Hobbyists and school clubs want a small tracked vehicle base that they can put together in an evening and build their own model or controller on. We are a consumer brand and will have it made under contract. The product is a tracked crawler chassis kit: an open, battery-powered base on two tracks. It only has to drive straight, forward and back, with a hand switch on board that also has an off position.

It runs indoors on smooth floors and carpet, in dry rooms, and crosses door thresholds. Builders drill the deck and screw things to it with hand tools. They also want to mend a broken track at home and reuse the tracks on a longer vehicle. Someone will hold the tracks while the motor is on; a moment of that must break nothing. Cells must come out without a tool.

The builder has a screwdriver, a hex key, a small hammer and a soldering iron. Any work that needs more must be done before packing. This is a low-priced product, so cost counts in every piece.

| Need | Target or limit |
|---|---|
| Volume | 50,000 a year |
| Size ready to run | at most 190 long, 120 wide, 65 mm high |
| Mass with cells | at most 240 g |
| Payload | 0.2 kg |
| Speed on the flat | 0.08 to 0.12 m/s |
| Ramp, with payload | 20° |
| Threshold | 10 mm high |
| Clearance between the tracks | at least 8 mm |
| Supply | 3 V from household cells, 1.7 W rated input |
| Tracks held, motor on | no damage |

---

## What the floor and the builder's hands ask

Loaded, the vehicle weighs about 0.208 + 0.2 = 0.408 kg, or 4.0 N. A 20° ramp takes 4.0 × sin 20° = 1.4 N at the tracks. That is a light load. The heavy one is a held track, because the stalled motor then works against the gears, shafts and one sprocket. Driving sets the reduction; stall sets the strength.

## Layout

| Choice | Options | Outcome |
|---|---|---|
| Drive | Two motors and gear trains | Adds about 33 g, for 241 g before more switchgear where 240 is allowed, to give steering that nobody asked for |
| | **One motor, one shaft to both sprockets** | Drives straight |
| Cells | Under the deck | An AA cell below an 18 mm belly leaves under 4 mm of clearance |
| | In line on the deck | About 50 mm longer, some 218 mm overall |
| | **Side by side behind the gearbox** | About 168 mm overall |
| Track ends | Sprocket on the floor | A wheel of 18.4 mm outer radius meets a 10 mm step at 63° |
| | **Sprocket and idler raised to 35.5 mm** | The track meets it at about 25° |
| Track | One-piece rubber band | A tear scraps it, and it has one length |
| | **Snap links** | One link can be replaced; loops can be longer |

The deck is a spruce plate, 152 × 60 × 5.5 mm and about 23 g, which a builder can drill and screw into with hand tools. Tracks 18.4 mm wide run on centres 88 mm apart, so the width is 106.4 mm.

## From 12,300 rpm to a crawl

A 130-size brushed motor gives 3.5 mN·m at stall. Its best working point is 0.74 mN·m at 0.56 A, which is the rated 1.7 W at 3 V. The sprocket has 15 teeth of 6.4 mm pitch: 96 mm a turn, an effective radius of 15.3 mm.

An 8-tooth pinion on a 38-tooth crown gear turns the drive through 90°. With two spur stages of 12 to 42 teeth after it, the ratio is 58:1 and the speed 0.34 m/s. A third stage gives 203.7:1, 60 rpm and 0.097 m/s. The spur stages share two shafts 13.5 mm apart, with the step gears free on them.

| Sprocket shaft | Torque |
|---|---|
| 20° ramp: 1.4 N × 15.3 mm | 0.021 N·m |
| Rated: 0.74 mN·m × 203.7 × 0.85⁴ | 0.078 N·m, rounded down |
| Stalled: 3.5 mN·m × 203.7 × 0.85⁴ | 0.37 N·m |

## Surviving a held track

There is no slip clutch, so the last mesh carries 0.37 N·m / 10.5 mm = 35 N. The final gear is 3.2 mm wide. I estimate 43 MPa at its tooth root, or 60 with all bearing play taken up, against about 65 for acetal. At the other wheels' 1.7 mm it would see 81. The last 8% rests on my 85% a mesh: at 87%, or with the jolt of a rotor stopped short, it is gone. That jolt has to be worked out, and the gear widened if its teeth can't take it.

The output shaft is a 3 mm steel hexagon. Bearing directly on it, the final gear would press its bore corners at 370 / (2 × 3.2 × 0.866²) = 77 MPa. A brass hub, 10 mm across flats, spreads that load.

One held track pulls 0.37 / 0.0153 = 24 N. On the hexagon, 30 mm outside its bearing, this gives 24 × 30 / 2.81 = 256 MPa at its corners, which drawn steel bears. The idler sees both runs, 48 N. Its 3 mm axle reaches 48 × 15.5 / 2.65 = 281 MPa at the bracket. Soft wire would bend, and the drawn wire still has to prove itself in the held-track test.

## A track that snaps together and stays tight

Each loop has 57 acetal links. Pins 1.5 mm thick snap into 1.7 mm eyes down a ramp, so a cheek springs only 0.3 mm. The eyes are set back 0.1 mm, which keeps the pulled pitch at 6.4. Soft pads give grip. The bosses that hold their pegs also run beside the wheels' 6 mm treads and guide the track.

The idler brackets slide 2.4 mm under their screws. The rearward 1.6 mm takes up about 3 mm of track, or 0.05 mm of wear at every hinge.

Wheels are pushed on plain axles. With bores of 2.92 ± 0.035 and axles of 3 +0/−0.03 before plating, every pair is tight by 0.02 to 0.12 mm. Two carriers under the deck hold the road axles.

The sprockets are acetal, about twice as stiff as the PP of the other wheels, and 0.12 mm would stretch their hubs by 4% for good. Their bores are therefore 2.94 ± 0.02 across flats, on a hexagon drawn to 3 +0/−0.03. With 0.005 mm of plating they are tight by 0.02 to 0.09 mm, a stretch of 3% at most. They still go on harder than the wheels, which the trial with the builder's tools has to cover.

## Current without a board

A spring bridge puts two AA cells in series. Two wipers on the lever each join a motor contact to one battery pole; tilting the lever the other way swaps the poles, and upright they touch neither. A leaf spring holds the three positions. Two 1.1 mm leads arch up behind the motor, between its terminals and the switch, and neither moves.

## Pieces and how they are made

At 50,000 kits, moulds and press tools pay for themselves.

| Pieces | Material | Process and what it asks |
|---|---|---|
| Deck | Spruce | Sawn, gang-drilled |
| Gear case, carriers, brackets, battery holder, switch cover | ABS | Moulded; 0.6° draft on most walls |
| Links, spur and crown gears, spacer, lever | Acetal | Moulded; gear teeth and bore in one mould half, to run true |
| Motor pinion | PA6 | Moulded with a ring gate, so the pressed wall has no weld line |
| Wheels | PP | Moulded; an 8 mm grip, then a drafted bore |
| Sprockets | Acetal | Moulded; the same grip, with its bore held to ± 0.02 |
| Pads | TPE | Moulded; ramped beads strip from the tool |
| Hexagon shaft | Free-cutting steel | Cut from drawn bar, plated |
| Axles; second shaft | Cold-heading steel; mild steel | Cut from wire, plated |
| Gear hub | Brass | Turned, broached, tapped |
| Eyelets, switch poles | Brass | Cold headed |
| Motor contacts | Brass | Stamped |
| Wipers, detent spring, bridge | 301 spring steel | Stamped and formed |

Motor, capacitor, cells, screws, rivets and leads are bought.

## Building it and getting back in

Before packing, the pinion and eyelets are pressed, the bridge and wipers riveted, and the pads pressed into their links. The hub's set screw is tightened before the final gear goes over it. The gears are then stacked in the near case half, and three screws close the far half.

The builder screws the carriers, brackets, gearbox and holder to the deck, and pushes on the wheels with both sprockets' teeth in line. The loops are closed with the brackets forward, then drawn tight. The leads are soldered last, before the cells go in. The 6.5 mm screws stay inside the 5.5 mm deck.

## Check against the brief

| Target | Verdict |
|---|---|
| 50,000 a year, low price | Processes suit it; not costed, which takes quotes for the pieces and a price limit from the brand |
| Size | Met: 168 × 106.4 × 56 mm, idler fully back and leads included, of 190 × 120 × 65 allowed |
| Mass | Met on estimate: 208 g of 240 |
| Payload 0.2 kg | Met with its centre over the road wheels: all 4 N on one wheel bends its axle to about 28 MPa. At either end of the deck it would tip the vehicle, so the deck needs a mark for its place |
| Speed | Met: 0.097 m/s unloaded at 3 V, and above 0.08 up to a drag of about 4 N; the drag on carpet is still to be measured |
| 20° ramp | Torque met, 0.021 N·m of the rated 0.078; grip, at least 0.36, to be tested |
| 10 mm threshold | To be tested; the carriers are only 9.7 mm up, and if they catch, their webs must end higher |
| Clearance | Met: 9.7 mm under the carriers, against 8 |
| 3 V, 1.7 W | Met: two 1.5 V cells in series, and 3 V × 0.56 A = 1.7 W |
| Held tracks | Not met yet: nothing cuts off the stalled motor; the rest to be tested |
| Drillable deck | Met, but the strips beside the holder are only 13.5 mm wide, and the carriers lie under part of them |
| Cells without a tool | Met, unless the payload covers them, which the instructions must rule out: the side walls are open for a fingertip, and each lip springs aside at about 9 N or less |
| Track mended at home, or reused longer | Snapping by hand to be tested; both jobs need extra links, since the two loops use all 114. Six spares with their pads, 1.7 g, have to go into each kit for mending. A vehicle 32 mm longer takes 20 more, which the brand has to sell separately. Both add to the price |
| Straight, forward, back and off | Met: one shaft turns both sprockets, and the lever has three positions |
| Built in an evening | To be tested; the 114 links take the most time |
| Builder's tools | To be tested: the pressed and riveted work is done before packing, but at full travel the idler axle passes 1.1 mm from a bracket screw's axis, so the screwdriver must be slim or held at a slant |

The held-track test matters most. If one sprocket takes the full torque on its 8 mm grip, its bore sees 370 / (2 × 8 × 0.87²) = 31 MPa. One tooth loaded alone at its tip sees 6 × 24 × 1.7 / (3 × 1.6²) = 32. PP would be at about its yield, so the sprockets are acetal, which bears about 65 and adds 3 g to the pair. A bracket may also slip forward in its slots and need tightening again; if it does, its foot needs ribs that bite into the deck. A stalled motor draws 2.1 A and heats up. That could burn a hand, so one motor lead needs a resettable fuse that carries 0.56 A and trips at stall. Its rating has to be tested on fresh and worn cells, and it costs a little speed. Once tripped, it stays at about 100 °C until the switch is turned off, so it also needs a seat away from fingers and from the ABS pieces.

The gear windows are open because the wheels need the room, so carpet fibres can get in. That stays open, since the kit has to run on carpet: the top and front windows need covers that bulge clear of the wheels. Without them, cleaning the gears means opening the far track, pulling its sprocket and undoing the far half's deck screw and the three case screws.

## A held track is still too much for the motor

The model that follows doesn't have the fuse. That holds up release until one is chosen, seated and through the held-track test. The covers for the gear windows and the payload's mark on the deck are also still to be drawn. The six spare links aren't in the model either, so the packing list has to add them to its 114.

design.py (build123d, millimetres) builds the pieces and their assembly, and ends with product, the parts list, where each made piece names the folder of its shop programs. Its other words: bodies: what moves as one, the first standing still; joins: how the copies of a body hold; joints: a tree, each at 0 in the pose drawn; stops: copies that meet at the end of a range; loops: pins that close a linkage; couples: gears, screws, belts and cables; rolls: how it runs on the floor; cables: drawn only; order: each copy with the way it comes from, and how far; show: about six seconds of the product at work; along: threaded on before the wire is fixed; bends: pressed aside as the other moves; carries: the load of its use; yearly: how many are made in a year; spec: the ratings, loads, sizes and flows of such a product; drives: what moves each axis; tools: tool points with their payload; tolerances: datums, sizes and fits that matter, by piece. Part 1 of 2:

FILE: design.py
"""Tracked crawler chassis: one motor, a 203.7:1 gearbox and two snap-link tracks on a wooden plate."""
from functools import cache
from math import acos, asin, atan2, cos, degrees, dist, hypot, pi, radians, sin, tan

from build123d import *


# ---------------------------------------------------------------- layout
PLATE_L, PLATE_W, PLATE_T = 152, 60, 5.5
DECK = 23.5  # top of the plate above the floor
BELLY = DECK - PLATE_T
AXLE_HEIGHT = 12  # sprocket shaft and idler axle above the deck
AXLE_Z = DECK + AXLE_HEIGHT
SPROCKET_X, IDLER_X = -64, 65.6
ROAD_X, ROAD_PITCH, ROAD_Z = 2.5, 29.5, 13.8
ROAD_XS = [ROAD_X + k * ROAD_PITCH for k in (-1, 0, 1)]
TRACK_Y = 44
SHAFT_D, SHAFT_L, SHAFT_CHAMFER = 3, 100, 0.3  # round, and across the flats of the hexagon
AXLE_HOLE = 3.2
WHEEL_BORE, WHEEL_GRIP = SHAFT_D - 0.08, 8  # push fit of the PP hubs on plain shafts, and its length; the rest of the bore has draft
WHEEL_BORE_LIMITS, AXLE_LIMITS = (-0.035, 0.035), (-0.03, 0)  # every hub is tight on every axle
SPROCKET_BORE = SHAFT_D - 0.06  # push fit of the stiffer acetal sprockets, across the flats of the hexagon; held to 0.02 either way
DRAFT = 0.6
LEAD_IN = 0.3

# ---------------------------------------------------------------- screws: diameter, length, head diameter, head height
WOOD_SCREW = (2.9, 6.5, 5.5, 2.4)  # ST2.9 pan head
SMALL_SCREW = (2.2, 6.5, 4.2, 1.8)  # ST2.2 pan head
CASE_SCREW = (2.2, 16, 4.2, 1.8)
WOOD_CLEAR, SMALL_CLEAR = 3.2, 2.4
WOOD_PILOT, SMALL_WOOD_PILOT, PLASTIC_PILOT = 2, 1.5, 1.75

# ---------------------------------------------------------------- track
PITCH, TRACK_W, LINKS = 6.4, 18.4, 57
CHEEK_R, CHEEK_T, CHEEK_GAP, CHEEK_LOW = 1.7, 1, 0.15, 1
PIN_D, PIN_L, PIN_CHAMFER, EYE_D = 1.5, 0.8, 0.2, 1.7
EYE_SET_BACK = (EYE_D - PIN_D) / 2  # a pin that is pulled home in its eye lies exactly one pitch on
ENTRY_W, ENTRY_MOUTH, ENTRY_LIP = 1.6, 0.6, 0.35  # ramp that leads the pin into the eye: a cheek springs 0.3, at 2.7% strain
JOG_FROM, JOG_TO, JOG_LAG = 2, 3.7, 0.2  # where a cheek steps out from pin to eye
SHOE_FROM, SHOE_TO, SHOE_T = -0.9, 4.3, 1
NOTCH_FROM, NOTCH_W = 3.6, 3.6
PAD_X, PAD_L, PAD_W, PAD_TOP, PAD_TAPER = 2.6, 12.6, 2.6, 3.3, 12
RIM_T, RIM_TOP = 0.6, 1.7
PEG_Y, PEG_D, PEG_HOLE, PEG_TIP_D = 5.1, 1.8, 1.85, 1.5
PEG_BEAD_D, PEG_BEAD_AT, PEG_ROOM = 2.1, 0.3, 2.2  # a low bead, ramped both ways, which strips from its mould
GUIDE_D, GUIDE_H = 3.8, 1.3
BEND_IN, BEND_OUT = 105, 75  # what a free hinge allows before its two links meet

# ---------------------------------------------------------------- wheels
SPROCKET_TEETH = 15
SPROCKET_R = PITCH / 2 / sin(pi / SPROCKET_TEETH)
DRUM_D, TOOTH_TIP_D, TOOTH_W = 30, 33.4, 3
TOOTH_ROOT, TOOTH_TIP, TOOTH_X = 1.6, 0.7, 4.55  # TOOTH_X: behind the link's pin
SPROCKET_RIM_D, SPROCKET_RIM_T, SPROCKET_W, SPROCKET_WEB = 26, 1.4, 10, (0.4, 2.3)
SPROCKET_HUB_D, SPROCKET_HUB_OUT, SPROCKET_HUB_IN = 7.2, 7.2, 13.7
SPROCKET_NECK = (8.4, 7)
STUD_R, STUD_D, STUD_HOLE, STUD_H, BUMP_D = 7.3, 5.4, 2.4, 0.7, 4.4
TREAD_W, TREAD_EDGE, WHEEL_W, SHOULDER, WHEEL_RIM_T = 6, 0.25, 11, 1.5, 1.4
IDLER_D, IDLER_WEB, IDLER_HUB_D, IDLER_HUB_OUT = 31, (1, 2.5), 8.4, 7.6
IDLER_NECK, IDLER_STEP_D, IDLER_STEP = (8.4, 6.4), 10, 3
IDLER_HOLE_R, IDLER_HOLE_D = 8.6, 4
ROAD_D, ROAD_WEB, ROAD_HUB_D, ROAD_HUB_OUT = 21, (1.8, 3.3), 7.5, 7.4
ROAD_NECK = (6.8, 6.2)
DIMPLE_D, DIMPLE_DEPTH, BEAD_D, BEAD_H = 3, 0.3, 5, 0.25
HUB_CAP_L, HUB_STEP = 1.5, 0.4  # the outer hub widens by a step behind its cap
BORE_END = SHAFT_L / 2 - TRACK_Y  # floor of each wheel's bore, outboard of the track's middle
END_FLOAT = 0.3

# ---------------------------------------------------------------- axle carrier and idler bracket
CARRIER_Y, CARRIER_L, CARRIER_H, CARRIER_WEB = 29.5, 69, 8.3, 1.8
CARRIER_FLANGE_W, CARRIER_FLANGE_T = 11, 1.4
CARRIER_SLOTS = [k * ROAD_PITCH / 3 for k in (-3, -1, 0, 1, 3)]
SLOT_DEPTH, SADDLE_T, SADDLE_W = 3.8, 1.2, 5.2
CARRIER_SCREW_X, CARRIER_SCREW_Y = 24.8, 22.5
BRACKET_Y, BRACKET_L, BRACKET_T, BRACKET_TOP_R, BRACKET_EDGE = 28.5, 15, 2.2, 4, 0.4
BRACKET_FOOT_W, BRACKET_FOOT_T, BRACKET_RIB, BRACKET_RECESS = 9.5, 1.8, 1, 0.6
BRACKET_SCREW_X, BRACKET_SCREW_Y = 3.8, 23.3  # rear screw
TENSION = (-0.8, 1.6)  # the brackets slide so far on their slots: from 1.5 less to 3 more length of track
TENSION_MIDDLE, TENSION_TRAVEL = sum(TENSION) / 2, TENSION[1] - TENSION[0]

# ---------------------------------------------------------------- gears, module 0.5; y is across the vehicle
MODULE, BACKLASH, ROOT_ROUND = 0.5, 0.1, 0.17
PRESSURE, MOTOR_PRESSURE = 25, 20  # the spur stages have the stouter tooth, 1.09 thick at a wheel's root
MOTOR_TEETH, CROWN_TEETH, PINION_TEETH, WHEEL_TEETH = 8, 38, 12, 42
SHIFT, MOTOR_SHIFT = 0.25, 0.4
PINION_TIP_D, WHEEL_TIP_D, MOTOR_TIP_D = 7.2, 21.8, 5.2  # contact ratio 1.38, and 1.12 with all bearing play taken up
CENTRES = MODULE * (PINION_TEETH + WHEEL_TEETH) / 2
SECOND_X = SPROCKET_X + CENTRES
STAGE, FIRST_STAGE = WHEEL_TEETH / PINION_TEETH, CROWN_TEETH / MOTOR_TEETH
GEAR_T, STEP_L, GEAR_BORE, GEAR_GAP = 1.7, 6.3, 3.6, 0.1
FINAL_T = 3.2  # wider than the other wheels toward the near wall, behind the window's edge, to bear the stalled motor
WEB_D, WEB_HUB_D, WEB_SINK = 16.6, 8, 0.3
FIRST_Y, SECOND_Y, FINAL_Y = 1.4, -3, -5  # far face of each wheel
CROWN_Y, CROWN_T, CROWN_TIP_Y, CROWN_IN, CROWN_OUT = 4.2, 1.3, 1.75, 9.3, 10.5
CROWN_COLLAR = 2.3  # short of its mesh the crown's pinion is a plain collar
MOTOR_PINION_L, MOTOR_PINION_AT, MOTOR_PINION_BORE = 5, 2, 1.97
HUB_AF, HUB_L, HUB_BORE, HUB_CHAMFER = 10, 4.2, 3.05, 0.3
SET_SCREW_D, SET_SCREW_L, SET_SCREW_AT = 3, 4, HUB_L / 2  # ISO 4026 M3x4
FINAL_FLOOR, SOCKET_D, SOCKET_H, SOCKET_PLAY, SOCKET_SLOT = 0.9, 13.6, 3.8, 0.1, 3.6
SECOND_D, SECOND_L, SECOND_SEAT = 3.5, 26, 3.52
SPACER_D = 5.4
EYELET_D, EYELET_L, EYELET_FLANGE_D, EYELET_FLANGE_T, EYELET_Y = 4.5, 4, 6, 0.4, 10.2  # flange
EYELET_BORE, EYELET_SEAT = 3.52, EYELET_D - 0.04  # 0.05 over the hexagon's corners; pressed into the case
SPACER_L = EYELET_Y - FIRST_Y - 2 * GEAR_GAP

# ---------------------------------------------------------------- motor: 130 frame
MOTOR_D, MOTOR_FLATS, MOTOR_L, CAN_L = 20, 15, 25, 20.4
NOSE_D, NOSE_L, MOTOR_SHAFT_D, MOTOR_SHAFT_L = 6.15, 1.6, 2, 9.4
TAIL_D, TAIL_L = 10, 2.2
MOTOR_AT = 27  # its face, behind the sprocket shaft
MOTOR_X = SPROCKET_X + MOTOR_AT
TERMINAL_AT, TERMINAL_FROM, TERMINAL_TO, TERMINAL_W, TERMINAL_T = 23, 4.5, 7.5, 2, 0.4
VENT_AT, VENT, SOLDER_D = 17.9, 2, 1.7

# ---------------------------------------------------------------- gear case: x from the sprocket shaft, half widths from the seam
CASE_FRONT, CASE_STEP, CASE_END, CASE_CORNER = -11, 19.3, 37, 2.2
CASE_W, CASE_NARROW, CASE_WALL = 11.6, 9, 1.3
ROOM_FRONT, ROOM_H = -9.3, 10.1
TIP_GAP = 0.4  # between the tips of the spur wheels and the case
CRADLE_D = 23.2
MOTOR_PLAY, MOTOR_FLOAT, NOSE_PLAY = 0.5, 0.3, 0.15  # takes 130 cans up to 20.4 x 15.4 x 25.1
GRIP_RIB_AT, GRIP_RIB_W = 5.4, 1
FINGER_W, FINGER_H, HOOK_T = 2.8, 4.5, 1.5
BOSS_D, BOSS_W, BOSS_BLEND, THRUST_D = 7.6, 14.3, 0.8, 6
STEP_SLANT, WINDOW_CLIP = 1.3, (1.4, 4.4)  # the near half's step runs at a slant, and clips a corner of the rear window
REAR_RIB_T, REAR_RIB_H = 1.1, 1.3  # behind the heads of the rear screws
FRONT_SCREW, REAR_SCREW, PEG_AT = (-8.3, 10.5), (24, 9.3), (-8.6, -10)
TUBE_D, POST_D, MOUTH_D, MOUTH_DEPTH, FRONT_SEAT = 5.3, 4.4, 3, 3, 10
CASE_PEG_D, CASE_PEG_L, CASE_PEG_POST = 2, 2.5, 3.9
FRONT_WINDOW, FRONT_WINDOW_Y = 13, (8.5, 5)  # reach into the near and the far half
WINDOW_A, WINDOW_A_Y = (-4.7, 4.6), (9.8, 2.3)
WINDOW_B, WINDOW_B_Y = (8.1, 18), (9.8, 5.5)
PANEL_SINK, PANEL_Y, PANEL_H, LEDGE_Y, COLLAR_D, COLLAR_Y = 0.8, 10, 15.6, 8, 9, 8.3
BLOCK_X, BLOCK_L, BLOCK_H, BLOCK_WALL, BLOCK_SLOT = 33.8, 5.5, 11.4, 1.2, (1, 2.2)
LUG_X, LUG_Y, LUG_W, LUG_T = CENTRES / 2, 14.8, 9.5, 2
GUSSET_H, GUSSET_REACH, GUSSET_T = 7, 3, 1.1
SPARE_HOLE = 10.5  # the plate's second gearbox position

# ---------------------------------------------------------------- battery holder and switch: x as in the vehicle, z above the deck
CELL_D, CELL_L, CELL_X, CELL_Y, CELL_Z = 14.3, 50.3, 8.8, 7.75, 8.5  # IEC R6 (AA); the bay takes up to 14.5, and 49.2 to 50.5 long
HOLDER_FROM, HOLDER_TO, HOLDER_W, HOLDER_WALL = 7, 63.1, 33, 1.3
BAY_START, BAY_END = HOLDER_FROM + HOLDER_WALL, HOLDER_TO - HOLDER_WALL
HOLDER_SIDE, HOLDER_BEVEL, EAR_H, EAR_TOP, EAR_NOTCH = 14, 4, 18.3, 8.4, 14.8
CLIP_XS, CLIP_L, CLIP_H = (23, 49), 12, 1
LIP_L, LIP_Y, LIP_Z = 6, 13.8, 12.4  # 13.3 from the divider, at 7.6 N/mm a lip: about 3 N on a cell of 13.7 and 9 N on one of 14.5
WINDOW_POST = 1  # the side walls are open under the lips up to this far from each end, so they spring, and a fingertip can lift a cell
DIVIDER_L, DIVIDER_T, DIVIDER_FOOT, DIVIDER_KNEE = 22, 1, 2.2, 6.5
HOLDER_SCREW_XS = (20, 50)
COVER_H, COVER_WALL, COVER_BEVEL = 17.1, 1.2, 0.35
SWITCH_SCREW_Y, SWITCH_BOSS_D = 12.9, 4.4
THROW, SLOT_X = 28, (2.6, 6)
LEVER_X, LEVER_T, STEM_X, STEM_FROM = (2.8, 4.8), 2.7, 5.8, 6.4
KNOB_X, KNOB_FROM, KNOB_TO, KNOB_R = 1, 14, 20, 1.2
SLOT_L = 2 * ((COVER_H - CELL_Z) * tan(radians(THROW)) + LEVER_T / 2 / cos(radians(THROW)))
DISC_D, DISC_FRONT, PIVOT_D, PIVOT_HOLE, PIVOT_SHOULDER, SOCKET_WALL, LEVER_FLOAT = 12.8, 1.7, 2.4, 2.6, 3.2, 1, 0.3
NOTCH_HALF, NOTCH_R = 1.2, 1.2  # three notches in the disc's rim: forward, off, reverse
DETENT_T, DETENT_R, DETENT_X, DETENT_L, DETENT_SPAN, DETENT_Z, DETENT_RISE = 0.3, 1.2, (1.4, 4.3), 24.6, 22, 1.2, 50  # its ends lie loose on the ledges
DETENT_FREE = 9  # degrees that its nose is bent further than it sits: 0.9 mm and 4.5 N in a notch, 3.2 N at the knob, 0.53% strain between notches
LEDGE_STOP, LEDGE_H, LEDGE_PLAY = 1.2, 2.6, 0.1
WIPER_T, WIPER_W, WIPER_BED, WIPER_AT, WIPER_REACH = 0.12, 2.6, 0.35, 3.7, 5.6  # from the pivot to its middle, and from there to each crown
WIPER_FLAT, WIPER_TURN, WIPER_TIP, WIPER_R = 1.3, 55, 0.3, 0.6
WIPER_FREE = 7  # degrees that each arm is bent further than it sits: 0.5 mm and 1.2 N on its contact
POLE_Y, POLE_D, POLE_HEAD_D, POLE_TIP_D, POLE_PLAY = 8.2, 4, 4.8, 1.6, 0.1
CONTACT_T, CONTACT_R, CONTACT_L, CONTACT_Z = 0.4, 0.5, 19.6, (3, 7.1)  # CONTACT_Z: from the pivot
CONTACT_PEG, CONTACT_PEG_D, CONTACT_PEG_H, CONTACT_HOLE = (7.2, 5.7), 1.4, 1, 1.5
TAG_Y, TAG_W, TAG_END, TAG_HOLE, TAG_SLOT = 11.1, 2.4, -3.5, 1, 1.1  # solder tag in front of the cover
COVER_RIB_Y, COVER_RIB_T, COVER_RIB_FROM = 8.65, 1.1, 2.4
BRIDGE_T, BRIDGE_R, BRIDGE_W, BRIDGE_H, BRIDGE_RIVET_Z = 0.2, 0.8, 24, 8, 6
LEAF_W, LEAF_TOP, LEAF_L, LEAF_TURN, LEAF_TIP = 6.6, 15.8, 7.4, 40, 1.2
LEAF_FREE = 21  # degrees further open than it sits: 2.6 mm and 4.8 N on the cell drawn, 2.8 N on the shortest
WIPER_RIVET_D, BRIDGE_RIVET_D = 1.2, 2
LEAD_D = 1.1


# ================================================================ helpers
def turned(x, y, angle):
    """The point (x, y) turned about the origin."""
    c, s = cos(radians(angle)), sin(radians(angle))
    return x * c - y * s, x * s + y * c


def lean(height):
    """What the draft takes off a wall of that height."""
    return abs(height) * tan(radians(DRAFT))


def span(a, b):
    """Middle and length of the stretch from a to b."""
    return (a + b) / 2, abs(b - a)


def tooth_angle(teeth, shift, pressure, radius):
    """Half the angle, in radians, that an involute tooth takes at a radius."""
    pitch_r, angle = MODULE * teeth / 2, radians(pressure)
    thickness = MODULE * (pi / 2 + 2 * shift * tan(angle)) - BACKLASH / 2
    there = acos(min(pitch_r * cos(angle) / radius, 1))
    return thickness / 2 / pitch_r + (tan(angle) - angle) - (tan(there) - there)


@cache
def gear_outline(teeth, shift, tip_d, pressure=PRESSURE):
    """An involute gear with fully rounded roots and a tooth on +x."""
    pitch_r, step = MODULE * teeth / 2, 360 / teeth
    root, tip = pitch_r - MODULE * (1.25 - shift), tip_d / 2
    foot = max(root + ROOT_ROUND, pitch_r * cos(radians(pressure)))

    def flank(tooth, side, radius):
        return turned(radius, 0, tooth * step + side * degrees(tooth_angle(teeth, shift, pressure, radius)))

    with BuildSketch() as gear:
        with BuildLine():
            for k in range(teeth):
                for side in (-1, 1):
                    ThreePointArc(*(flank(k, side, r) for r in (foot, (foot + tip) / 2, tip)))
                Line(flank(k, -1, tip), flank(k, 1, tip))
                ThreePointArc(flank(k, 1, foot), turned(root, 0, (k + 0.5) * step), flank(k + 1, -1, foot))
        make_face()
    return gear.sketch


def solve(function, low, high):
    """Where a rising function crosses zero."""
    for _ in range(40):
        middle = (low + high) / 2
        low, high = (middle, high) if function(middle) < 0 else (low, middle)
    return low


def strip_section(start, heading, moves, thickness, radius):
    """Section of a bent strip that lies to the left of its way: moves are (straight length, bend after it)."""
    def step(point, length, angle):
        return Vector(point) + Vector(turned(length, 0, angle))

    right = Vector(start)
    with BuildSketch() as section:
        with BuildLine():
            Line(right, step(right, thickness, heading + 90))
            for length, bend in moves:
                for side in (0, thickness):
                    edge = step(right, side, heading + 90)
                    Line(edge, step(edge, length, heading))
                right = step(right, length, heading)
                if bend:
                    reach = radius + thickness if bend > 0 else -radius
                    centre = step(right, reach, heading + 90)
                    for side in (0, thickness):
                        ThreePointArc(*(step(centre, reach - side, heading - 90 + bend * f) for f in (0, 0.5, 1)))
                    heading += bend
                    right = step(centre, reach, heading - 90)
            Line(right, step(right, thickness, heading + 90))
        make_face()
    return section.sketch


def core_pin(tip_d, height):
    """What a drafted pin of the mould leaves free, from z = 0 up to its tip."""
    return Solid.make_cone(tip_d / 2 + lean(height), tip_d / 2, height)


def motor_section(diameter, flats):
    with BuildSketch() as section:
        Circle(diameter / 2)
        Rectangle(diameter + 1, flats, mode=Mode.INTERSECT)
    return section.sketch


ON_BASE = (Align.CENTER, Align.CENTER, Align.MIN)
HANGING = (Align.CENTER, Align.CENTER, Align.MAX)


# ================================================================ chassis
def plate_holes():
    """Pilot holes of the plate: (x, y, diameter)."""
    holes = []
    for side in (-1, 1):
        holes += [(SPROCKET_X + LUG_X - k * SPARE_HOLE, side * LUG_Y, WOOD_PILOT) for k in (0, 1)]
        holes += [(ROAD_X + k * CARRIER_SCREW_X, side * CARRIER_SCREW_Y, WOOD_PILOT) for k in (-1, 1)]
        holes += [(IDLER_X + TENSION_MIDDLE + k * BRACKET_SCREW_X, side * BRACKET_SCREW_Y, SMALL_WOOD_PILOT) for k in (-1, 1)]
    return holes + [(x, 0, WOOD_PILOT) for x in HOLDER_SCREW_XS]


def make_base_plate():
    with BuildPart() as plate:
        Box(PLATE_L, PLATE_W, PLATE_T, align=HANGING)
        for x, y, d in plate_holes():
            with Locations((x, y)):
                Hole(d / 2)
    return plate.part


def carrier_blank():
    """The carrier before its slots: origin on the plate's underside at the outer face, y inward."""
    with BuildPart() as blank:
        with BuildSketch(Plane.XY.reverse()):
            with Locations((0, -CARRIER_WEB / 2)):
                Rectangle(CARRIER_L, CARRIER_WEB)
        extrude(amount=CARRIER_H, taper=DRAFT)
        with BuildSketch(Plane.XY.reverse()):
            with Locations((0, -CARRIER_FLANGE_W / 2)):
                Rectangle(CARRIER_L, CARRIER_FLANGE_W)
        extrude(amount=CARRIER_FLANGE_T, taper=DRAFT)
        # saddles behind the slots take the vehicle's weight off the axles
        with BuildSketch(Plane.XZ.offset(-SLOT_DEPTH)):
            with Locations([(x, ROAD_Z - BELLY) for x in CARRIER_SLOTS]):
                Rectangle(SADDLE_W, BELLY - ROAD_Z - 1, align=(Align.CENTER, Align.MIN))
                Circle(AXLE_HOLE / 2, mode=Mode.SUBTRACT)
        extrude(amount=-SADDLE_T)
    return blank.part


def make_axle_carrier():
    drop = BELLY - ROAD_Z
    with BuildPart() as carrier:
        add(carrier_blank())
        with BuildSketch(Plane.XZ):
            with Locations([(x, -drop) for x in CARRIER_SLOTS]):
                Circle(AXLE_HOLE / 2)
                Polygon((-AXLE_HOLE / 2, 0), (AXLE_HOLE / 2, 0), (AXLE_HOLE / 2 + lean(drop), drop), (-AXLE_HOLE / 2 - lean(drop), drop), align=None)
        extrude(amount=-SLOT_DEPTH, mode=Mode.SUBTRACT)
        with Locations([(k * CARRIER_SCREW_X, CARRIER_Y - CARRIER_SCREW_Y) for k in (-1, 1)]):
            Hole(WOOD_CLEAR / 2)
    return carrier.part


def bracket_outline():
    with BuildSketch() as outline:
        toe, rise = BRACKET_L / 2 - lean(BRACKET_FOOT_T), AXLE_HEIGHT - BRACKET_FOOT_T
        touch = turned(BRACKET_TOP_R, 0, degrees(acos(BRACKET_TOP_R / hypot(toe, rise)) - atan2(rise, toe)))
        with BuildLine():
            right, left = (touch[0], AXLE_HEIGHT + touch[1]), (-touch[0], AXLE_HEIGHT + touch[1])
            Polyline(left, (-toe, BRACKET_FOOT_T), (-BRACKET_L / 2, 0), (BRACKET_L / 2, 0), (toe, BRACKET_FOOT_T), right)
            ThreePointArc(right, (0, AXLE_HEIGHT + BRACKET_TOP_R), left)
        make_face()
    return outline.sketch


def bracket_recess():
    with BuildSketch() as recess:
        add(bracket_outline())
        offset(amount=-BRACKET_RIB)
        with Locations((0, BRACKET_FOOT_T + BRACKET_RIB)):
            Rectangle(2 * BRACKET_L, AXLE_HEIGHT - BRACKET_FOOT_T - BRACKET_RIB - BRACKET_TOP_R / 2, align=(Align.CENTER, Align.MIN), mode=Mode.INTERSECT)
        with Locations((0, AXLE_HEIGHT)):
            Circle(BRACKET_TOP_R - BRACKET_RIB, mode=Mode.SUBTRACT)
    return recess.sketch


def make_idler_bracket():
    """Origin on the deck under the axle, at the outer face; y inward."""
    height = AXLE_HEIGHT + BRACKET_TOP_R
    with BuildPart() as bracket:
        with BuildSketch(Plane.XZ):
            add(bracket_outline())
        extrude(amount=-BRACKET_FOOT_W)
        with BuildSketch(Plane.YZ):
            Polygon((0, 0), (BRACKET_FOOT_W, 0), (BRACKET_FOOT_W - lean(BRACKET_FOOT_T), BRACKET_FOOT_T), (BRACKET_T, BRACKET_FOOT_T),
                    (BRACKET_T - lean(height), height + 1), (lean(height + 1), height + 1), align=None)
        extrude(amount=BRACKET_L, both=True, mode=Mode.INTERSECT)
        outer_face, foot_top = bracket.faces().sort_by(Axis.Y)[0], bracket.faces().filter_by(Axis.Z).sort_by(Axis.Z)[-1]
        fillet(outer_face.edges().filter_by(lambda e: e.center().Z > 0.1) + foot_top.edges().sort_by(Axis.Y)[-1:], BRACKET_EDGE)
        with BuildSketch(Plane.XZ.offset(BRACKET_RECESS - BRACKET_T)):
            add(bracket_recess())
        extrude(amount=-BRACKET_T, mode=Mode.SUBTRACT)
        with BuildSketch(Plane.XZ):
            with Locations((0, AXLE_HEIGHT)):
                Circle(AXLE_HOLE / 2)
        extrude(amount=-BRACKET_T, mode=Mode.SUBTRACT)
        # slots: the bracket is drawn back until the track is taut, and its screws are tightened
        with BuildSketch():
            with Locations([(k * BRACKET_SCREW_X, BRACKET_Y - BRACKET_SCREW_Y) for k in (-1, 1)]):
                SlotCenterToCenter(TENSION_TRAVEL, SMALL_CLEAR)
        extrude(amount=BRACKET_FOOT_T, mode=Mode.SUBTRACT)
    return bracket.part


def rod(diameter, length):
    with BuildPart() as shaft:
        Cylinder(diameter / 2, length)
        chamfer(shaft.edges().filter_by(GeomType.CIRCLE), SHAFT_CHAMFER)
    return shaft.part


def make_axle():
    return rod(SHAFT_D, SHAFT_L)


def make_second_shaft():
    return rod(SECOND_D, SECOND_L)


def make_hexagon_shaft():
    with BuildPart() as shaft:
        with BuildSketch():
            RegularPolygon(SHAFT_D / 2, 6, major_radius=False)
        extrude(amount=SHAFT_L / 2, both=True)
        with BuildSketch(Plane.XZ):
            end, r = SHAFT_L / 2, SHAFT_D / 2 - SHAFT_CHAMFER
            Polygon((0, -end), (r, -end), (r + 1, 1 - end), (r + 1, end - 1), (r, end), (0, end), align=None)
        revolve(axis=Axis.Z, mode=Mode.INTERSECT)
    return shaft.part


# ================================================================ wheels: z outboard, from the middle of the track
def wheel_section(diameter, web, hub_d, hub_out, neck):
    """Half section of a plain wheel; neck is the inner hub's outline, from its end to the web."""
    tread, shoulder = diameter / 2, diameter / 2 - SHOULDER
    inside, half, slope = shoulder - WHEEL_RIM_T, WHEEL_W / 2, 0.1
    end, face, grip = neck[0][1], hub_out - BEAD_H, BORE_END - WHEEL_GRIP
    mouth = WHEEL_BORE / 2 + lean(grip - end)
    with BuildSketch() as section:
        Polygon((0, BORE_END), (WHEEL_BORE / 2, BORE_END), (WHEEL_BORE / 2, grip), (mouth, end + LEAD_IN), (mouth + LEAD_IN, end), *neck,
                (inside - slope, web[0]), (inside, -half), (shoulder - slope / 2, -half), (shoulder, -TREAD_W / 2),
                (tread - slope / 2, -TREAD_W / 2), (tread, 0), (tread - slope / 2, TREAD_W / 2),
                (shoulder, TREAD_W / 2), (shoulder - slope / 2, half), (inside, half), (inside - slope, web[1]),
                (hub_d / 2 + HUB_STEP + slope, web[1]), (hub_d / 2 + HUB_STEP, face - HUB_CAP_L), (hub_d / 2 + slope / 2, face - HUB_CAP_L),
                (hub_d / 2, face), (BEAD_D / 2 + BEAD_H, face), (BEAD_D / 2, hub_out),
                (DIMPLE_D / 2 + DIMPLE_DEPTH, hub_out), (DIMPLE_D / 2, hub_out - DIMPLE_DEPTH), (0, hub_out - DIMPLE_DEPTH), align=None)
        fillet([v for v in section.vertices() if abs(abs(v.Y) - half) < 0.01 and v.X > inside - slope or dist((v.X, v.Y), (hub_d / 2, face)) < 0.01], 0.45)
        fillet([v for v in section.vertices() if v.X > shoulder + 0.5 and abs(v.Y) > 1], TREAD_EDGE)
    return section.sketch


def make_road_wheel():
    end = CARRIER_Y + END_FLOAT - TRACK_Y
    with BuildPart() as wheel:
        with BuildSketch(Plane.XZ):
            add(wheel_section(ROAD_D, ROAD_WEB, ROAD_HUB_D, ROAD_HUB_OUT, [(ROAD_NECK[1] / 2, end), (ROAD_NECK[0] / 2, ROAD_WEB[0])]))
        revolve(axis=Axis.Z)
    return wheel.part


def make_idler():
    end = BRACKET_Y + END_FLOAT - TRACK_Y
    neck = [(IDLER_NECK[1] / 2, end), (IDLER_NECK[0] / 2, -IDLER_STEP), (IDLER_STEP_D / 2 - 0.1, -IDLER_STEP + 0.5), (IDLER_STEP_D / 2, IDLER_WEB[0])]
    with BuildPart() as idler:
        with BuildSketch(Plane.XZ):
            add(wheel_section(IDLER_D, IDLER_WEB, IDLER_HUB_D, IDLER_HUB_OUT, neck))
        revolve(axis=Axis.Z)
        with PolarLocations(IDLER_HOLE_R, 3):
            Hole(IDLER_HOLE_D / 2)
    return idler.part


def make_sprocket():
    rim, half, (back, web), slope = SPROCKET_RIM_D / 2, SPROCKET_W / 2, SPROCKET_WEB, 0.1
    inside = rim - SPROCKET_RIM_T
    with BuildPart() as sprocket:
        with BuildSketch(Plane.XZ) as section:
            Polygon((0, -SPROCKET_HUB_IN), (SPROCKET_NECK[1] / 2, -SPROCKET_HUB_IN), (SPROCKET_NECK[0] / 2, back), (inside - slope, back),
                    (inside, -half), (rim - slope, -half), (rim, -TOOTH_W / 2), (DRUM_D / 2, -TOOTH_W / 2), (DRUM_D / 2, TOOTH_W / 2),
                    (rim, TOOTH_W / 2), (rim - slope, half), (inside, half), (inside - slope, web),
                    (SPROCKET_HUB_D / 2 + slope, web), (SPROCKET_HUB_D / 2, SPROCKET_HUB_OUT), (0, SPROCKET_HUB_OUT), align=None)
            fillet([v for v in section.vertices() if abs(abs(v.Y) - half) < 0.01], 0.45)
            fillet(section.vertices().group_by(Axis.Y)[-1].sort_by(Axis.X)[-1], 1.2)
        revolve(axis=Axis.Z)
        with BuildSketch():
            with PolarLocations(0, SPROCKET_TEETH):
                root = DRUM_D / 2 - 0.1
                Polygon((root, -TOOTH_ROOT / 2), (TOOTH_TIP_D / 2, -TOOTH_TIP / 2), (TOOTH_TIP_D / 2, TOOTH_TIP / 2), (root, TOOTH_ROOT / 2), align=None)
        extrude(amount=TOOTH_W / 2, both=True)
        # four cupped studs in the web
        with PolarLocations(STUD_R, 4, start_angle=360 / SPROCKET_TEETH):
            with Locations((0, 0, web)):
                Cone(STUD_D / 2, STUD_D / 2 - 0.3, STUD_H, align=ON_BASE)
            with Locations((0, 0, back + 0.5)):
                Sphere(BUMP_D / 2, arc_size2=0, align=None)
                Cylinder(STUD_HOLE / 2, half, align=ON_BASE, mode=Mode.SUBTRACT)
        # 3 mm hexagon, push fit
        with BuildSketch(Plane.XY.offset(BORE_END)):
            RegularPolygon(SPROCKET_BORE / 2, 6, major_radius=False)
        extrude(amount=-WHEEL_GRIP, mode=Mode.SUBTRACT)
        relief = SPROCKET_HUB_IN + BORE_END - WHEEL_GRIP
        with BuildSketch(Plane.XY.offset(-SPROCKET_HUB_IN)):
            RegularPolygon(SPROCKET_BORE / 2 + lean(relief), 6, major_radius=False)
        extrude(amount=relief, taper=DRAFT, mode=Mode.SUBTRACT)
        with Locations((0, 0, -SPROCKET_HUB_IN)):
            Cone(SPROCKET_BORE / 2 + 0.6, SPROCKET_BORE / 2 - 0.2, 0.8, align=ON_BASE, mode=Mode.SUBTRACT)
    return sprocket.part


# ================================================================ track: origin on the pins, x toward the eyes, z outward
def make_track_link():
    eye_out = TRACK_W / 2
    eye_in = eye_out - CHEEK_T
    pin_out = eye_in - CHEEK_GAP
    pin_in = pin_out - CHEEK_T
    with BuildPart() as link:
        with BuildSketch():
            Polygon((-CHEEK_R, pin_in), (JOG_FROM + JOG_LAG, pin_in), (JOG_TO + JOG_LAG, eye_in), (PITCH + CHEEK_R, eye_in),
                    (PITCH + CHEEK_R, eye_out), (JOG_TO, eye_out), (JOG_FROM, pin_out), (-CHEEK_R, pin_out), align=None)
            mirror(about=Plane.XZ)
        extrude(amount=CHEEK_R, both=True)
        with BuildSketch(Plane.XZ):
            with Locations((PITCH / 2, 0)):
                SlotCenterToCenter(PITCH, 2 * CHEEK_R)
            Polygon((-CHEEK_R, CHEEK_LOW), (JOG_TO - 0.7, CHEEK_LOW), (JOG_TO + 0.3, CHEEK_R), (-CHEEK_R, CHEEK_R), align=None, mode=Mode.SUBTRACT)
        extrude(amount=TRACK_W, both=True, mode=Mode.INTERSECT)
        # shoe: the wheels run on its underside, the sprocket's teeth push on its front edge
        with BuildSketch(Plane.XZ) as shoe:
            Polygon((SHOE_FROM, 0), (SHOE_TO, 0), (SHOE_TO, SHOE_T), (SHOE_FROM, SHOE_T), align=None)
            fillet(shoe.vertices().group_by(Axis.Y)[-1].sort_by(Axis.X)[0], 0.8)
        extrude(amount=pin_in, both=True)
        with BuildSketch() as rim:
            with Locations((PAD_X, 0)):
                SlotOverall(PAD_L + 2 * RIM_T, PAD_W + 2 * RIM_T, rotation=90)
        extrude(amount=RIM_TOP)
        with BuildSketch(Plane.XY.offset(SHOE_T)):
            with Locations((PAD_X, 0)):
                SlotOverall(PAD_L, PAD_W, rotation=90)
        extrude(amount=RIM_TOP, mode=Mode.SUBTRACT)
        with Locations((NOTCH_FROM, 0)):
            Box(PITCH, NOTCH_W, PITCH, align=(Align.MIN, Align.CENTER, Align.CENTER), mode=Mode.SUBTRACT)
        # the bosses of the pad's pegs guide the track on the treads
        with Locations([(PAD_X, side * PEG_Y) for side in (-1, 1)]):
            Cylinder(GUIDE_D / 2, GUIDE_H, align=HANGING)
            Cylinder(PEG_ROOM / 2, GUIDE_H, align=HANGING, mode=Mode.SUBTRACT)
            with Locations((0, 0, SHOE_T)):
                CounterSinkHole(PEG_HOLE / 2, PEG_HOLE / 2 + 0.25, counter_sink_angle=60)
        for side in (-1, 1):
            with BuildSketch(Plane.XZ.offset(side * pin_out)):
                Circle(PIN_D / 2)
            extrude(amount=side * PIN_L)
        ends = link.faces().filter_by(Axis.Y).filter_by(lambda f: abs(abs(f.center().Y) - pin_out - PIN_L) < 0.01)
        chamfer([f.edge() for f in ends], PIN_CHAMFER)
        with BuildSketch(Plane.XZ):
            with Locations((PITCH - EYE_SET_BACK, 0)):
                Circle(EYE_D / 2)
        extrude(amount=TRACK_W, both=True, mode=Mode.SUBTRACT)
        # the next link's pins are pressed in from outside, down a ramp in each cheek; the wall that the pull bears on stays whole
        with BuildSketch(Plane.YZ.offset(PITCH - EYE_SET_BACK)):
            Polygon((eye_in, 0), (eye_in + ENTRY_LIP, 0), (eye_in + ENTRY_LIP, EYE_D / 2 + 0.1), (eye_in + ENTRY_MOUTH, CHEEK_R), (eye_in, CHEEK_R), align=None)
            mirror(about=Plane.YZ)
        extrude(amount=ENTRY_W / 2, both=True, mode=Mode.SUBTRACT)
    return link.part


def make_track_pad():
    with BuildPart() as pad:
        with BuildSketch(Plane.XY.offset(SHOE_T)):
            with Locations((PAD_X, 0)):
                SlotOverall(PAD_L - 0.1, PAD_W - 0.1, rotation=90)
        extrude(amount=RIM_TOP - SHOE_T)
        extrude(pad.faces().sort_by(Axis.Z)[-1], amount=PAD_TOP - RIM_TOP, taper=PAD_TAPER)
        fillet(pad.edges().group_by(Axis.Z)[-1], 0.4)
        # tapered pegs, whose beads spring out under the link's shoe
        with Locations([(PAD_X, side * PEG_Y) for side in (-1, 1)]):
            Cylinder(PEG_D / 2, SHOE_T, align=ON_BASE)
            Cone(PEG_BEAD_D / 2, PEG_D / 2, PEG_BEAD_AT, align=HANGING)
            with Locations((0, 0, -PEG_BEAD_AT)):
                Cone(PEG_TIP_D / 2, PEG_BEAD_D / 2, GUIDE_H - PEG_BEAD_AT, align=HANGING)
    return pad.part


# ================================================================ gears: z toward the near side, from the far face
def make_step_gear():
    with BuildPart() as gear:
        extrude(gear_outline(WHEEL_TEETH, -SHIFT, WHEEL_TIP_D), amount=GEAR_T)
        with BuildSketch(Plane.XY.offset(GEAR_T)):
            Circle(WEB_D / 2)
            Circle(WEB_HUB_D / 2, mode=Mode.SUBTRACT)
        extrude(amount=-WEB_SINK, mode=Mode.SUBTRACT)
        extrude(gear_outline(PINION_TEETH, SHIFT, PINION_TIP_D), amount=STEP_L)
        Hole(GEAR_BORE / 2)
        chamfer(gear.edges().filter_by(GeomType.CIRCLE).filter_by(lambda e: abs(e.radius - GEAR_BORE / 2) < 0.01).sort_by(Axis.Z)[0], LEAD_IN)
    return gear.part


def make_final_gear():
    with BuildPart() as gear:
        extrude(gear_outline(WHEEL_TEETH, -SHIFT, WHEEL_TIP_D), amount=FINAL_T)
        with BuildSketch(Plane.XY.offset(GEAR_T - WEB_SINK)):
            Circle(WEB_D / 2)
        extrude(amount=FINAL_T, mode=Mode.SUBTRACT)
        Cylinder(SOCKET_D / 2, SOCKET_H, align=ON_BASE)
        # socket for the hub, with a gap for its set screw
        with BuildSketch(Plane.XY.offset(FINAL_FLOOR)):
            RegularPolygon((HUB_AF + SOCKET_PLAY) / 2, 6, major_radius=False)
        extrude(amount=SOCKET_H, mode=Mode.SUBTRACT)
        chamfer(gear.faces().sort_by(Axis.Z)[-1].inner_wires()[0].edges(), LEAD_IN)
        with Locations((0, 0, GEAR_T - WEB_SINK)):
            Box(SOCKET_SLOT, WEB_D / 2 - 1, SOCKET_H, align=(Align.CENTER, Align.MIN, Align.MIN), mode=Mode.SUBTRACT)
        with Locations((0, 0, FINAL_FLOOR)):
            CounterSinkHole(GEAR_BORE / 2, GEAR_BORE / 2 + LEAD_IN, counter_sink_angle=90)
    return gear.part


def crown_tooth(radius):
    """Section of a face gear's tooth: the rack that the motor's pinion rolls on at that radius."""
    rolling = radius / FIRST_STAGE
    slope = tan(acos(MODULE * CROWN_TEETH / 2 * cos(radians(MOTOR_PRESSURE)) / radius))
    half = pi * radius / CROWN_TEETH - rolling * tooth_angle(MOTOR_TEETH, MOTOR_SHIFT, MOTOR_PRESSURE, rolling) - BACKLASH / 2
    root, tip = (half + (y - rolling) * slope for y in (CROWN_Y - CROWN_T, CROWN_TIP_Y))
    with BuildSketch(Plane.YZ.offset(radius)) as section:
        Polygon((-root, CROWN_T), (root, CROWN_T), (tip, CROWN_Y - CROWN_TIP_Y), (-tip, CROWN_Y - CROWN_TIP_Y), align=None)
    return section.sketch


def make_crown_gear():
    with BuildPart() as tooth:
        loft([crown_tooth(CROWN_IN), crown_tooth(CROWN_OUT - 0.1)], ruled=True)
    with BuildPart() as gear:
        Cylinder(CROWN_OUT, CROWN_T, align=ON_BASE)
        with PolarLocations(0, CROWN_TEETH):
            add(tooth.part)
        extrude(gear_outline(PINION_TEETH, SHIFT, PINION_TIP_D), amount=CROWN_Y - SECOND_Y - GEAR_GAP)
        Cylinder(PINION_TIP_D / 2 + 0.1, CROWN_COLLAR, align=ON_BASE)
        Hole(GEAR_BORE / 2)
        chamfer(gear.edges().filter_by(GeomType.CIRCLE).filter_by(lambda e: abs(e.radius - GEAR_BORE / 2) < 0.01).sort_by(Axis.Z)[0], LEAD_IN)
    return gear.part


def make_motor_pinion():
    with BuildPart() as pinion:
        extrude(gear_outline(MOTOR_TEETH, MOTOR_SHIFT, MOTOR_TIP_D, MOTOR_PRESSURE), amount=MOTOR_PINION_L)
        Hole(MOTOR_PINION_BORE / 2)
        Cone(MOTOR_PINION_BORE / 2 + 0.2, MOTOR_PINION_BORE / 2, LEAD_IN, align=ON_BASE, mode=Mode.SUBTRACT)
    return pinion.part


def make_gear_hub():
    with BuildPart() as hub:
        with BuildSketch():
            RegularPolygon(HUB_AF / 2, 6, major_radius=False)
            RegularPolygon(HUB_BORE / 2, 6, major_radius=False, mode=Mode.SUBTRACT)
        extrude(amount=HUB_L)
        with BuildSketch(Plane.XZ):
            flat, bore = HUB_AF / 2, HUB_BORE / 2 + HUB_CHAMFER
            Polygon((bore, 0), (flat, 0), (flat + 1, 1), (flat + 1, HUB_L - 1), (flat, HUB_L), (bore, HUB_L), (bore - 1, HUB_L - 1), (bore - 1, 1), align=None)
        revolve(axis=Axis.Z, mode=Mode.INTERSECT)
        with BuildSketch(Plane.XZ):
            with Locations((0, SET_SCREW_AT)):
                Circle(SET_SCREW_D / 2)
        extrude(amount=-HUB_AF, mode=Mode.SUBTRACT)
    return hub.part


def make_gear_spacer():
    with BuildPart() as spacer:
        Cone(SPACER_D / 2, SPACER_D / 2 - lean(SPACER_L), SPACER_L, align=ON_BASE)
        with Locations((0, 0, SPACER_L)):
            CounterSinkHole(GEAR_BORE / 2, GEAR_BORE / 2 + LEAD_IN, counter_sink_angle=90)
    return spacer.part


def make_eyelet():
    with BuildPart() as eyelet:
        Cylinder(EYELET_FLANGE_D / 2, EYELET_FLANGE_T, align=ON_BASE)
        Cylinder(EYELET_D / 2, EYELET_L, align=ON_BASE)
        Hole(EYELET_BORE / 2)
    return eyelet.part


# ================================================================ gear case: z outboard from the seam; up is +1 in the near half, -1 in the far half
def case_screws(up):
    return [(FRONT_SCREW[0], up * FRONT_SCREW[1]), (REAR_SCREW[0], REAR_SCREW[1]), (REAR_SCREW[0], -REAR_SCREW[1])]


def clipped_corner(x, z, along, deep):
    """The wedge that a slant takes off the corner at x and z, over the case's whole height."""
    with BuildPart() as wedge:
        with BuildSketch(Plane.XZ):
            Polygon((x, z - deep), (x, z), (x - along, z), align=None)
        extrude(amount=2 * AXLE_HEIGHT, both=True)
    return wedge.part


@cache
def case_skin(up):
    """The outside of a case half, as a solid."""
    tube = case_screws(up)[0]
    with BuildPart() as skin:
        with BuildSketch() as side:
            with Locations((CASE_FRONT, -up * 0.2)):
                Rectangle(CASE_STEP - CASE_FRONT, 2 * AXLE_HEIGHT + 0.4, align=(Align.MIN, Align.CENTER))
            fillet(side.vertices().group_by(Axis.X)[0], CASE_CORNER)
        extrude(amount=CASE_W, taper=DRAFT)
        if up > 0:
            add(clipped_corner(CASE_STEP, CASE_W, STEP_SLANT, CASE_W - CASE_NARROW), mode=Mode.SUBTRACT)
        fillet(skin.edges().group_by(Axis.Z)[-1], 0.6)
        with BuildSketch():
            with Locations(tube):
                Circle(TUBE_D / 2)
        extrude(amount=CASE_W - 0.6, taper=DRAFT)
        with BuildSketch():
            with Locations((CASE_STEP - 2, -up * 0.2)):
                Rectangle(MOTOR_AT + 0.5 - CASE_STEP + 2, 2 * AXLE_HEIGHT + 0.4, align=(Align.MIN, Align.CENTER))
        extrude(amount=CASE_NARROW, taper=DRAFT)
        if up < 0:
            with BuildSketch(Plane.XY.offset(CASE_NARROW)):
                with Locations((MOTOR_AT + 0.3, 0)):
                    Rectangle(REAR_RIB_T, 2 * AXLE_HEIGHT, align=(Align.MAX, Align.CENTER))
            extrude(amount=REAR_RIB_H, taper=3)
        # cradle round the motor's nose
        with BuildSketch(Plane.YZ.offset(MOTOR_AT)):
            Circle(CRADLE_D / 2)
            Rectangle(CRADLE_D, CASE_NARROW, align=(Align.CENTER, Align.MIN), mode=Mode.INTERSECT)
        extrude(amount=CASE_END - MOTOR_AT)
        with BuildSketch(Plane.XY.offset(CASE_NARROW - 1)):
            with Locations((BLOCK_X, 0)):
                RectangleRounded(BLOCK_L, BLOCK_H, 0.5)
        extrude(amount=CASE_W - CASE_NARROW + 1, taper=3)
        with BuildSketch(Plane.XZ):
            Polygon((CASE_END, 0), (CASE_END + 1, 0), (CASE_END + 1, CASE_W), (CASE_END - lean(CASE_W), CASE_W), align=None)
        extrude(amount=CRADLE_D, both=True, mode=Mode.SUBTRACT)
        # a finger under the motor hooks behind its end cap
        with BuildSketch():
            with Locations((CASE_END - 1, -up * (AXLE_HEIGHT - FINGER_H / 2))):
                Rectangle(MOTOR_AT + MOTOR_L + MOTOR_FLOAT + HOOK_T - CASE_END + 1, FINGER_H, align=(Align.MIN, Align.CENTER))
        extrude(amount=FINGER_W)
        with BuildSketch(Plane.XY.offset(CASE_W)):
            with Locations((0, 0), (CENTRES, 0)):
                Circle(BOSS_D / 2)
        extrude(amount=BOSS_W - CASE_W, taper=3)
        fillet(skin.edges().group_by(Axis.Z)[-1], 0.5)
        fillet(skin.edges().filter_by(GeomType.CIRCLE).filter_by(lambda e: abs(e.radius - BOSS_D / 2) < 0.01), BOSS_BLEND)
        # mounting lug with its gussets, and the flat underside
        with BuildSketch(Plane.XZ.offset(up * AXLE_HEIGHT)) as lug:
            end = LUG_Y + LUG_W / 2 - 1
            Polygon((LUG_X - LUG_W / 2, CASE_W - 1), (LUG_X + LUG_W / 2, CASE_W - 1), (LUG_X + LUG_W / 2 - 0.3, end), (LUG_X - LUG_W / 2 + 0.3, end), align=None)
            fillet(lug.vertices().group_by(Axis.Y)[-1], 3)
        lug_top = Plane((LUG_X, up * (LUG_T - AXLE_HEIGHT), LUG_Y), z_dir=(0, -up, -lean(1)))
        add(extrude(amount=-up * 2 * LUG_T, mode=Mode.PRIVATE).split(lug_top))
        for side in (-1, 1):
            with BuildSketch(Plane.YZ.offset(LUG_X + side * (LUG_W / 2 - GUSSET_T / 2 - 0.2))):
                foot, crest = up * (LUG_T - AXLE_HEIGHT), up * (GUSSET_H - AXLE_HEIGHT)
                with BuildLine():
                    Polyline((foot - up, CASE_W), (crest, CASE_W), (foot, CASE_W + GUSSET_REACH), (foot - up, CASE_W + GUSSET_REACH), close=True)
                make_face()
            extrude(amount=GUSSET_T / 2, both=True)
        split(bisect_by=Plane((0, -up * AXLE_HEIGHT, 0), z_dir=(0, up, 0)))
        # screw mouths in the near half, the front screw's seat in the far half
        if up > 0:
            for (x, y), face in zip(case_screws(up), (CASE_W, CASE_NARROW, CASE_NARROW)):
                with Locations((x, y, face - MOUTH_DEPTH)):
                    Cylinder(MOUTH_D / 2, MOUTH_DEPTH + 1, align=ON_BASE, mode=Mode.SUBTRACT)
        else:
            with Locations((*tube, FRONT_SEAT)):
                Cylinder(TUBE_D / 2 + 1, CASE_W, align=ON_BASE, mode=Mode.SUBTRACT)
    return skin.part

def case_half(up):
    k = 0 if up > 0 else 1
    inner, narrow, bulkhead = CASE_W - CASE_WALL, CASE_NARROW - CASE_WALL, MOTOR_AT - CASE_WALL
    tube, peg = case_screws(up)[0], (PEG_AT[0], up * PEG_AT[1])

    def opening(xs, ys, depth):
        with BuildSketch() as outline:
            with Locations((span(*xs)[0], span(*ys)[0])):
                Rectangle(span(*xs)[1], span(*ys)[1])
        return Solid.extrude_taper(outline.sketch.face(), (0, 0, depth), DRAFT)

    with BuildPart() as room:
        add(opening((ROOM_FRONT, WINDOW_B[1]), (-ROOM_H, ROOM_H), inner))
        if up > 0:
            add(clipped_corner(WINDOW_B[1], inner, STEP_SLANT - 0.3, inner - narrow - 0.5), mode=Mode.SUBTRACT)
        add(opening((WINDOW_B[0], bulkhead), (-ROOM_H, ROOM_H), narrow))
        # windows, where the wheels stand through the walls
        add(opening((CASE_FRONT - 1, 0), (-FRONT_WINDOW / 2, FRONT_WINDOW / 2), FRONT_WINDOW_Y[k]))
        add(opening(WINDOW_A, (-AXLE_HEIGHT - 1, AXLE_HEIGHT + 1), WINDOW_A_Y[k]))
        rear_window = opening(WINDOW_B, (-AXLE_HEIGHT - 1, AXLE_HEIGHT + 1), WINDOW_B_Y[k])
        add(rear_window - clipped_corner(WINDOW_B[1], WINDOW_B_Y[k], *WINDOW_CLIP) if up > 0 else rear_window)
        # sunk panels on top and in front
        sunk = (up * (AXLE_HEIGHT - PANEL_SINK), up * (AXLE_HEIGHT + 1))
        add(opening((tube[0] + TUBE_D / 2, WINDOW_A[1]), sunk, PANEL_Y))
        add(opening((CASE_FRONT - 1, CASE_FRONT + PANEL_SINK), (-up * (PANEL_H / 2 + 0.8), up * (PANEL_H / 2 - 0.8)), PANEL_Y))
        if up < 0:
            add(opening(WINDOW_B, sunk, LEDGE_Y))
            with Locations((*tube, COLLAR_Y)):
                Cylinder(COLLAR_D / 2, CASE_W, align=ON_BASE, mode=Mode.SUBTRACT)
        # posts for the screws and the peg, and the thrust boss of the second shaft
        for centre, d in [*((at, POST_D) for at in case_screws(up)), (peg, CASE_PEG_POST)]:
            with Locations(centre):
                Cone(d / 2, d / 2 + lean(CASE_W), CASE_W, align=ON_BASE, mode=Mode.SUBTRACT)
        thrust = (STEP_L - SECOND_Y, CROWN_Y)[k] + GEAR_GAP
        with Locations((CENTRES, 0, thrust)):
            Cone(THRUST_D / 2, THRUST_D / 2 + lean(CASE_W), CASE_W, align=ON_BASE, mode=Mode.SUBTRACT)
        # the windows' inner edges and the front posts stand back from the wheels
        add(core_pin(WHEEL_TIP_D + 2 * TIP_GAP, min(FRONT_WINDOW_Y[k], WINDOW_A_Y[k])))
        if up > 0:
            with Locations((CENTRES, 0)):
                add(core_pin(WHEEL_TIP_D + 2 * TIP_GAP, WINDOW_B_Y[k] - WINDOW_CLIP[1]))
    with BuildPart() as seat:  # 130 motor
        with BuildSketch(Plane.YZ.offset(MOTOR_AT + MOTOR_L + MOTOR_FLOAT)):
            add(motor_section(MOTOR_D + MOTOR_PLAY, MOTOR_FLATS + MOTOR_PLAY))
        extrude(amount=-MOTOR_L - CASE_WALL)
        split(bisect_by=Plane((MOTOR_AT, 0, MOTOR_FLATS / 2), z_dir=(1, 0, -lean(1))))
        with BuildSketch(Plane.YZ.offset(MOTOR_AT)):
            Circle((NOSE_D + NOSE_PLAY) / 2)
        extrude(amount=-2 * CASE_WALL)
        # two ribs bear on the can's flat; the cradle springs open for a thicker can
        with Locations([(MOTOR_AT + 1, side * GRIP_RIB_AT, MOTOR_FLATS / 2) for side in (-1, 1)]):
            Box(CASE_END - MOTOR_AT, GRIP_RIB_W, MOTOR_PLAY, align=(Align.MIN, Align.CENTER, Align.MIN), mode=Mode.SUBTRACT)
    with BuildPart() as half:
        add(case_skin(up))
        add(room.part, mode=Mode.SUBTRACT)
        add(seat.part, mode=Mode.SUBTRACT)
        hollow = BLOCK_L / 2 - BLOCK_WALL, BLOCK_H / 2 - BLOCK_WALL
        add(opening((BLOCK_X - hollow[0], BLOCK_X + hollow[0]), (-hollow[1], hollow[1]), inner), mode=Mode.SUBTRACT)
        with Locations([(BLOCK_X, side * (hollow[1] - lean(CASE_W) - BLOCK_SLOT[1] / 2)) for side in (-1, 1)]):
            Box(*BLOCK_SLOT, CASE_W, align=ON_BASE, mode=Mode.SUBTRACT)
        # seats of the eyelet and of the second shaft
        Cylinder(EYELET_SEAT / 2, BOSS_W, align=ON_BASE, mode=Mode.SUBTRACT)
        with Locations((0, 0, EYELET_Y + EYELET_FLANGE_T)):
            Cone(EYELET_SEAT / 2 + LEAD_IN, EYELET_SEAT / 2, LEAD_IN, align=ON_BASE, mode=Mode.SUBTRACT)
        Cylinder(EYELET_FLANGE_D / 2 + 0.1, EYELET_Y + EYELET_FLANGE_T, align=ON_BASE, mode=Mode.SUBTRACT)
        with Locations((CENTRES, 0)):
            add(core_pin(SECOND_SEAT, SECOND_L / 2 + 0.1), mode=Mode.SUBTRACT)
            with Locations((0, 0, thrust)):
                Cone(GEAR_BORE / 2 + LEAD_IN, GEAR_BORE / 2, LEAD_IN, align=ON_BASE, mode=Mode.SUBTRACT)
        with Locations(case_screws(up)):
            add(core_pin(PLASTIC_PILOT - 0.15, CASE_W) if up > 0 else core_pin(SMALL_CLEAR - 0.1, FRONT_SEAT), mode=Mode.SUBTRACT)
        with Locations(peg):
            if up > 0:
                add(core_pin(CASE_PEG_D - 0.1, CASE_W), mode=Mode.SUBTRACT)
            else:
                Cylinder(CASE_PEG_D / 2, CASE_PEG_L, align=HANGING)
        if up < 0:
            chamfer(half.edges().group_by(Axis.Z)[0], LEAD_IN)
        with BuildSketch(Plane.XZ.offset(up * AXLE_HEIGHT)):
            with Locations((LUG_X, LUG_Y)):
                Circle(WOOD_CLEAR / 2)
        extrude(amount=-up * 2 * LUG_T, mode=Mode.SUBTRACT)
    return half.part


def make_near_case():
    return case_half(1)


def make_far_case():
    return case_half(-1)


# ================================================================ battery holder and switch
WIPER_X, CONTACT_X = LEVER_X[1] - WIPER_BED, HOLDER_FROM - CONTACT_T
TAG_Z, TAG_HOLE_X = CONTACT_Z[0] + TAG_W / 2, TAG_END + TAG_W / 2
NOTCH_APEX = ((DISC_D / 2) ** 2 - NOTCH_HALF**2) ** 0.5 - NOTCH_HALF


def lip_windows():
    """Openings under the lips, through which the mould forms them."""
    flare = LIP_Z * tan(radians(3))
    with BuildPart() as windows:
        for middle, length in (span(BAY_START + WINDOW_POST, CLIP_XS[0] + LIP_L / 2), span(CLIP_XS[1] - LIP_L / 2, BAY_END - WINDOW_POST)):
            with BuildSketch():
                with Locations([(middle, side * (LIP_Y + 3)) for side in (-1, 1)]):
                    Rectangle(length + 2 * flare, 6 + 2 * flare)
            extrude(amount=LIP_Z, taper=3)
    return windows.part


def holder_bay():
    """Room for two R6 (AA) cells."""
    half, rise, slope = HOLDER_W / 2, EAR_H - HOLDER_BEVEL, lean(EAR_H + 1)
    wall, bevel = half - HOLDER_WALL - lean(rise), HOLDER_BEVEL - 0.8
    with BuildPart() as bay:
        with BuildSketch(Plane.YZ.offset(HOLDER_FROM)):
            Polygon((0, HOLDER_WALL), (wall - bevel, HOLDER_WALL), (wall, HOLDER_WALL + bevel), (wall + lean(rise), HOLDER_SIDE + CLIP_H),
                    (half, HOLDER_SIDE + CLIP_H), (half, EAR_H + 1), (0, EAR_H + 1), align=None)
            mirror(about=Plane.YZ)
        extrude(amount=HOLDER_TO - HOLDER_FROM)
        with BuildSketch(Plane.XZ):
            Polygon((BAY_START, 0), (BAY_END, 0), (BAY_END + slope, EAR_H + 1), (BAY_START - slope, EAR_H + 1), align=None)
        extrude(amount=HOLDER_W, both=True, mode=Mode.INTERSECT)
        # the divider keeps each cell under its lips
        with BuildSketch(Plane.XY.offset(LIP_Z)):
            with Locations((span(*HOLDER_SCREW_XS)[0], 0)):
                Rectangle(DIVIDER_L, DIVIDER_T)
        extrude(amount=-LIP_Z, taper=-DRAFT, mode=Mode.SUBTRACT)
        with BuildSketch(Plane.XY.offset(HOLDER_WALL)):
            with Locations((span(*HOLDER_SCREW_XS)[0], 0)):
                Rectangle(DIVIDER_L + DIVIDER_FOOT - DIVIDER_T, DIVIDER_FOOT)
        extrude(amount=DIVIDER_KNEE - HOLDER_WALL, taper=degrees(atan2((DIVIDER_FOOT - DIVIDER_T) / 2, DIVIDER_KNEE - HOLDER_WALL)), mode=Mode.SUBTRACT)
    return bay.part
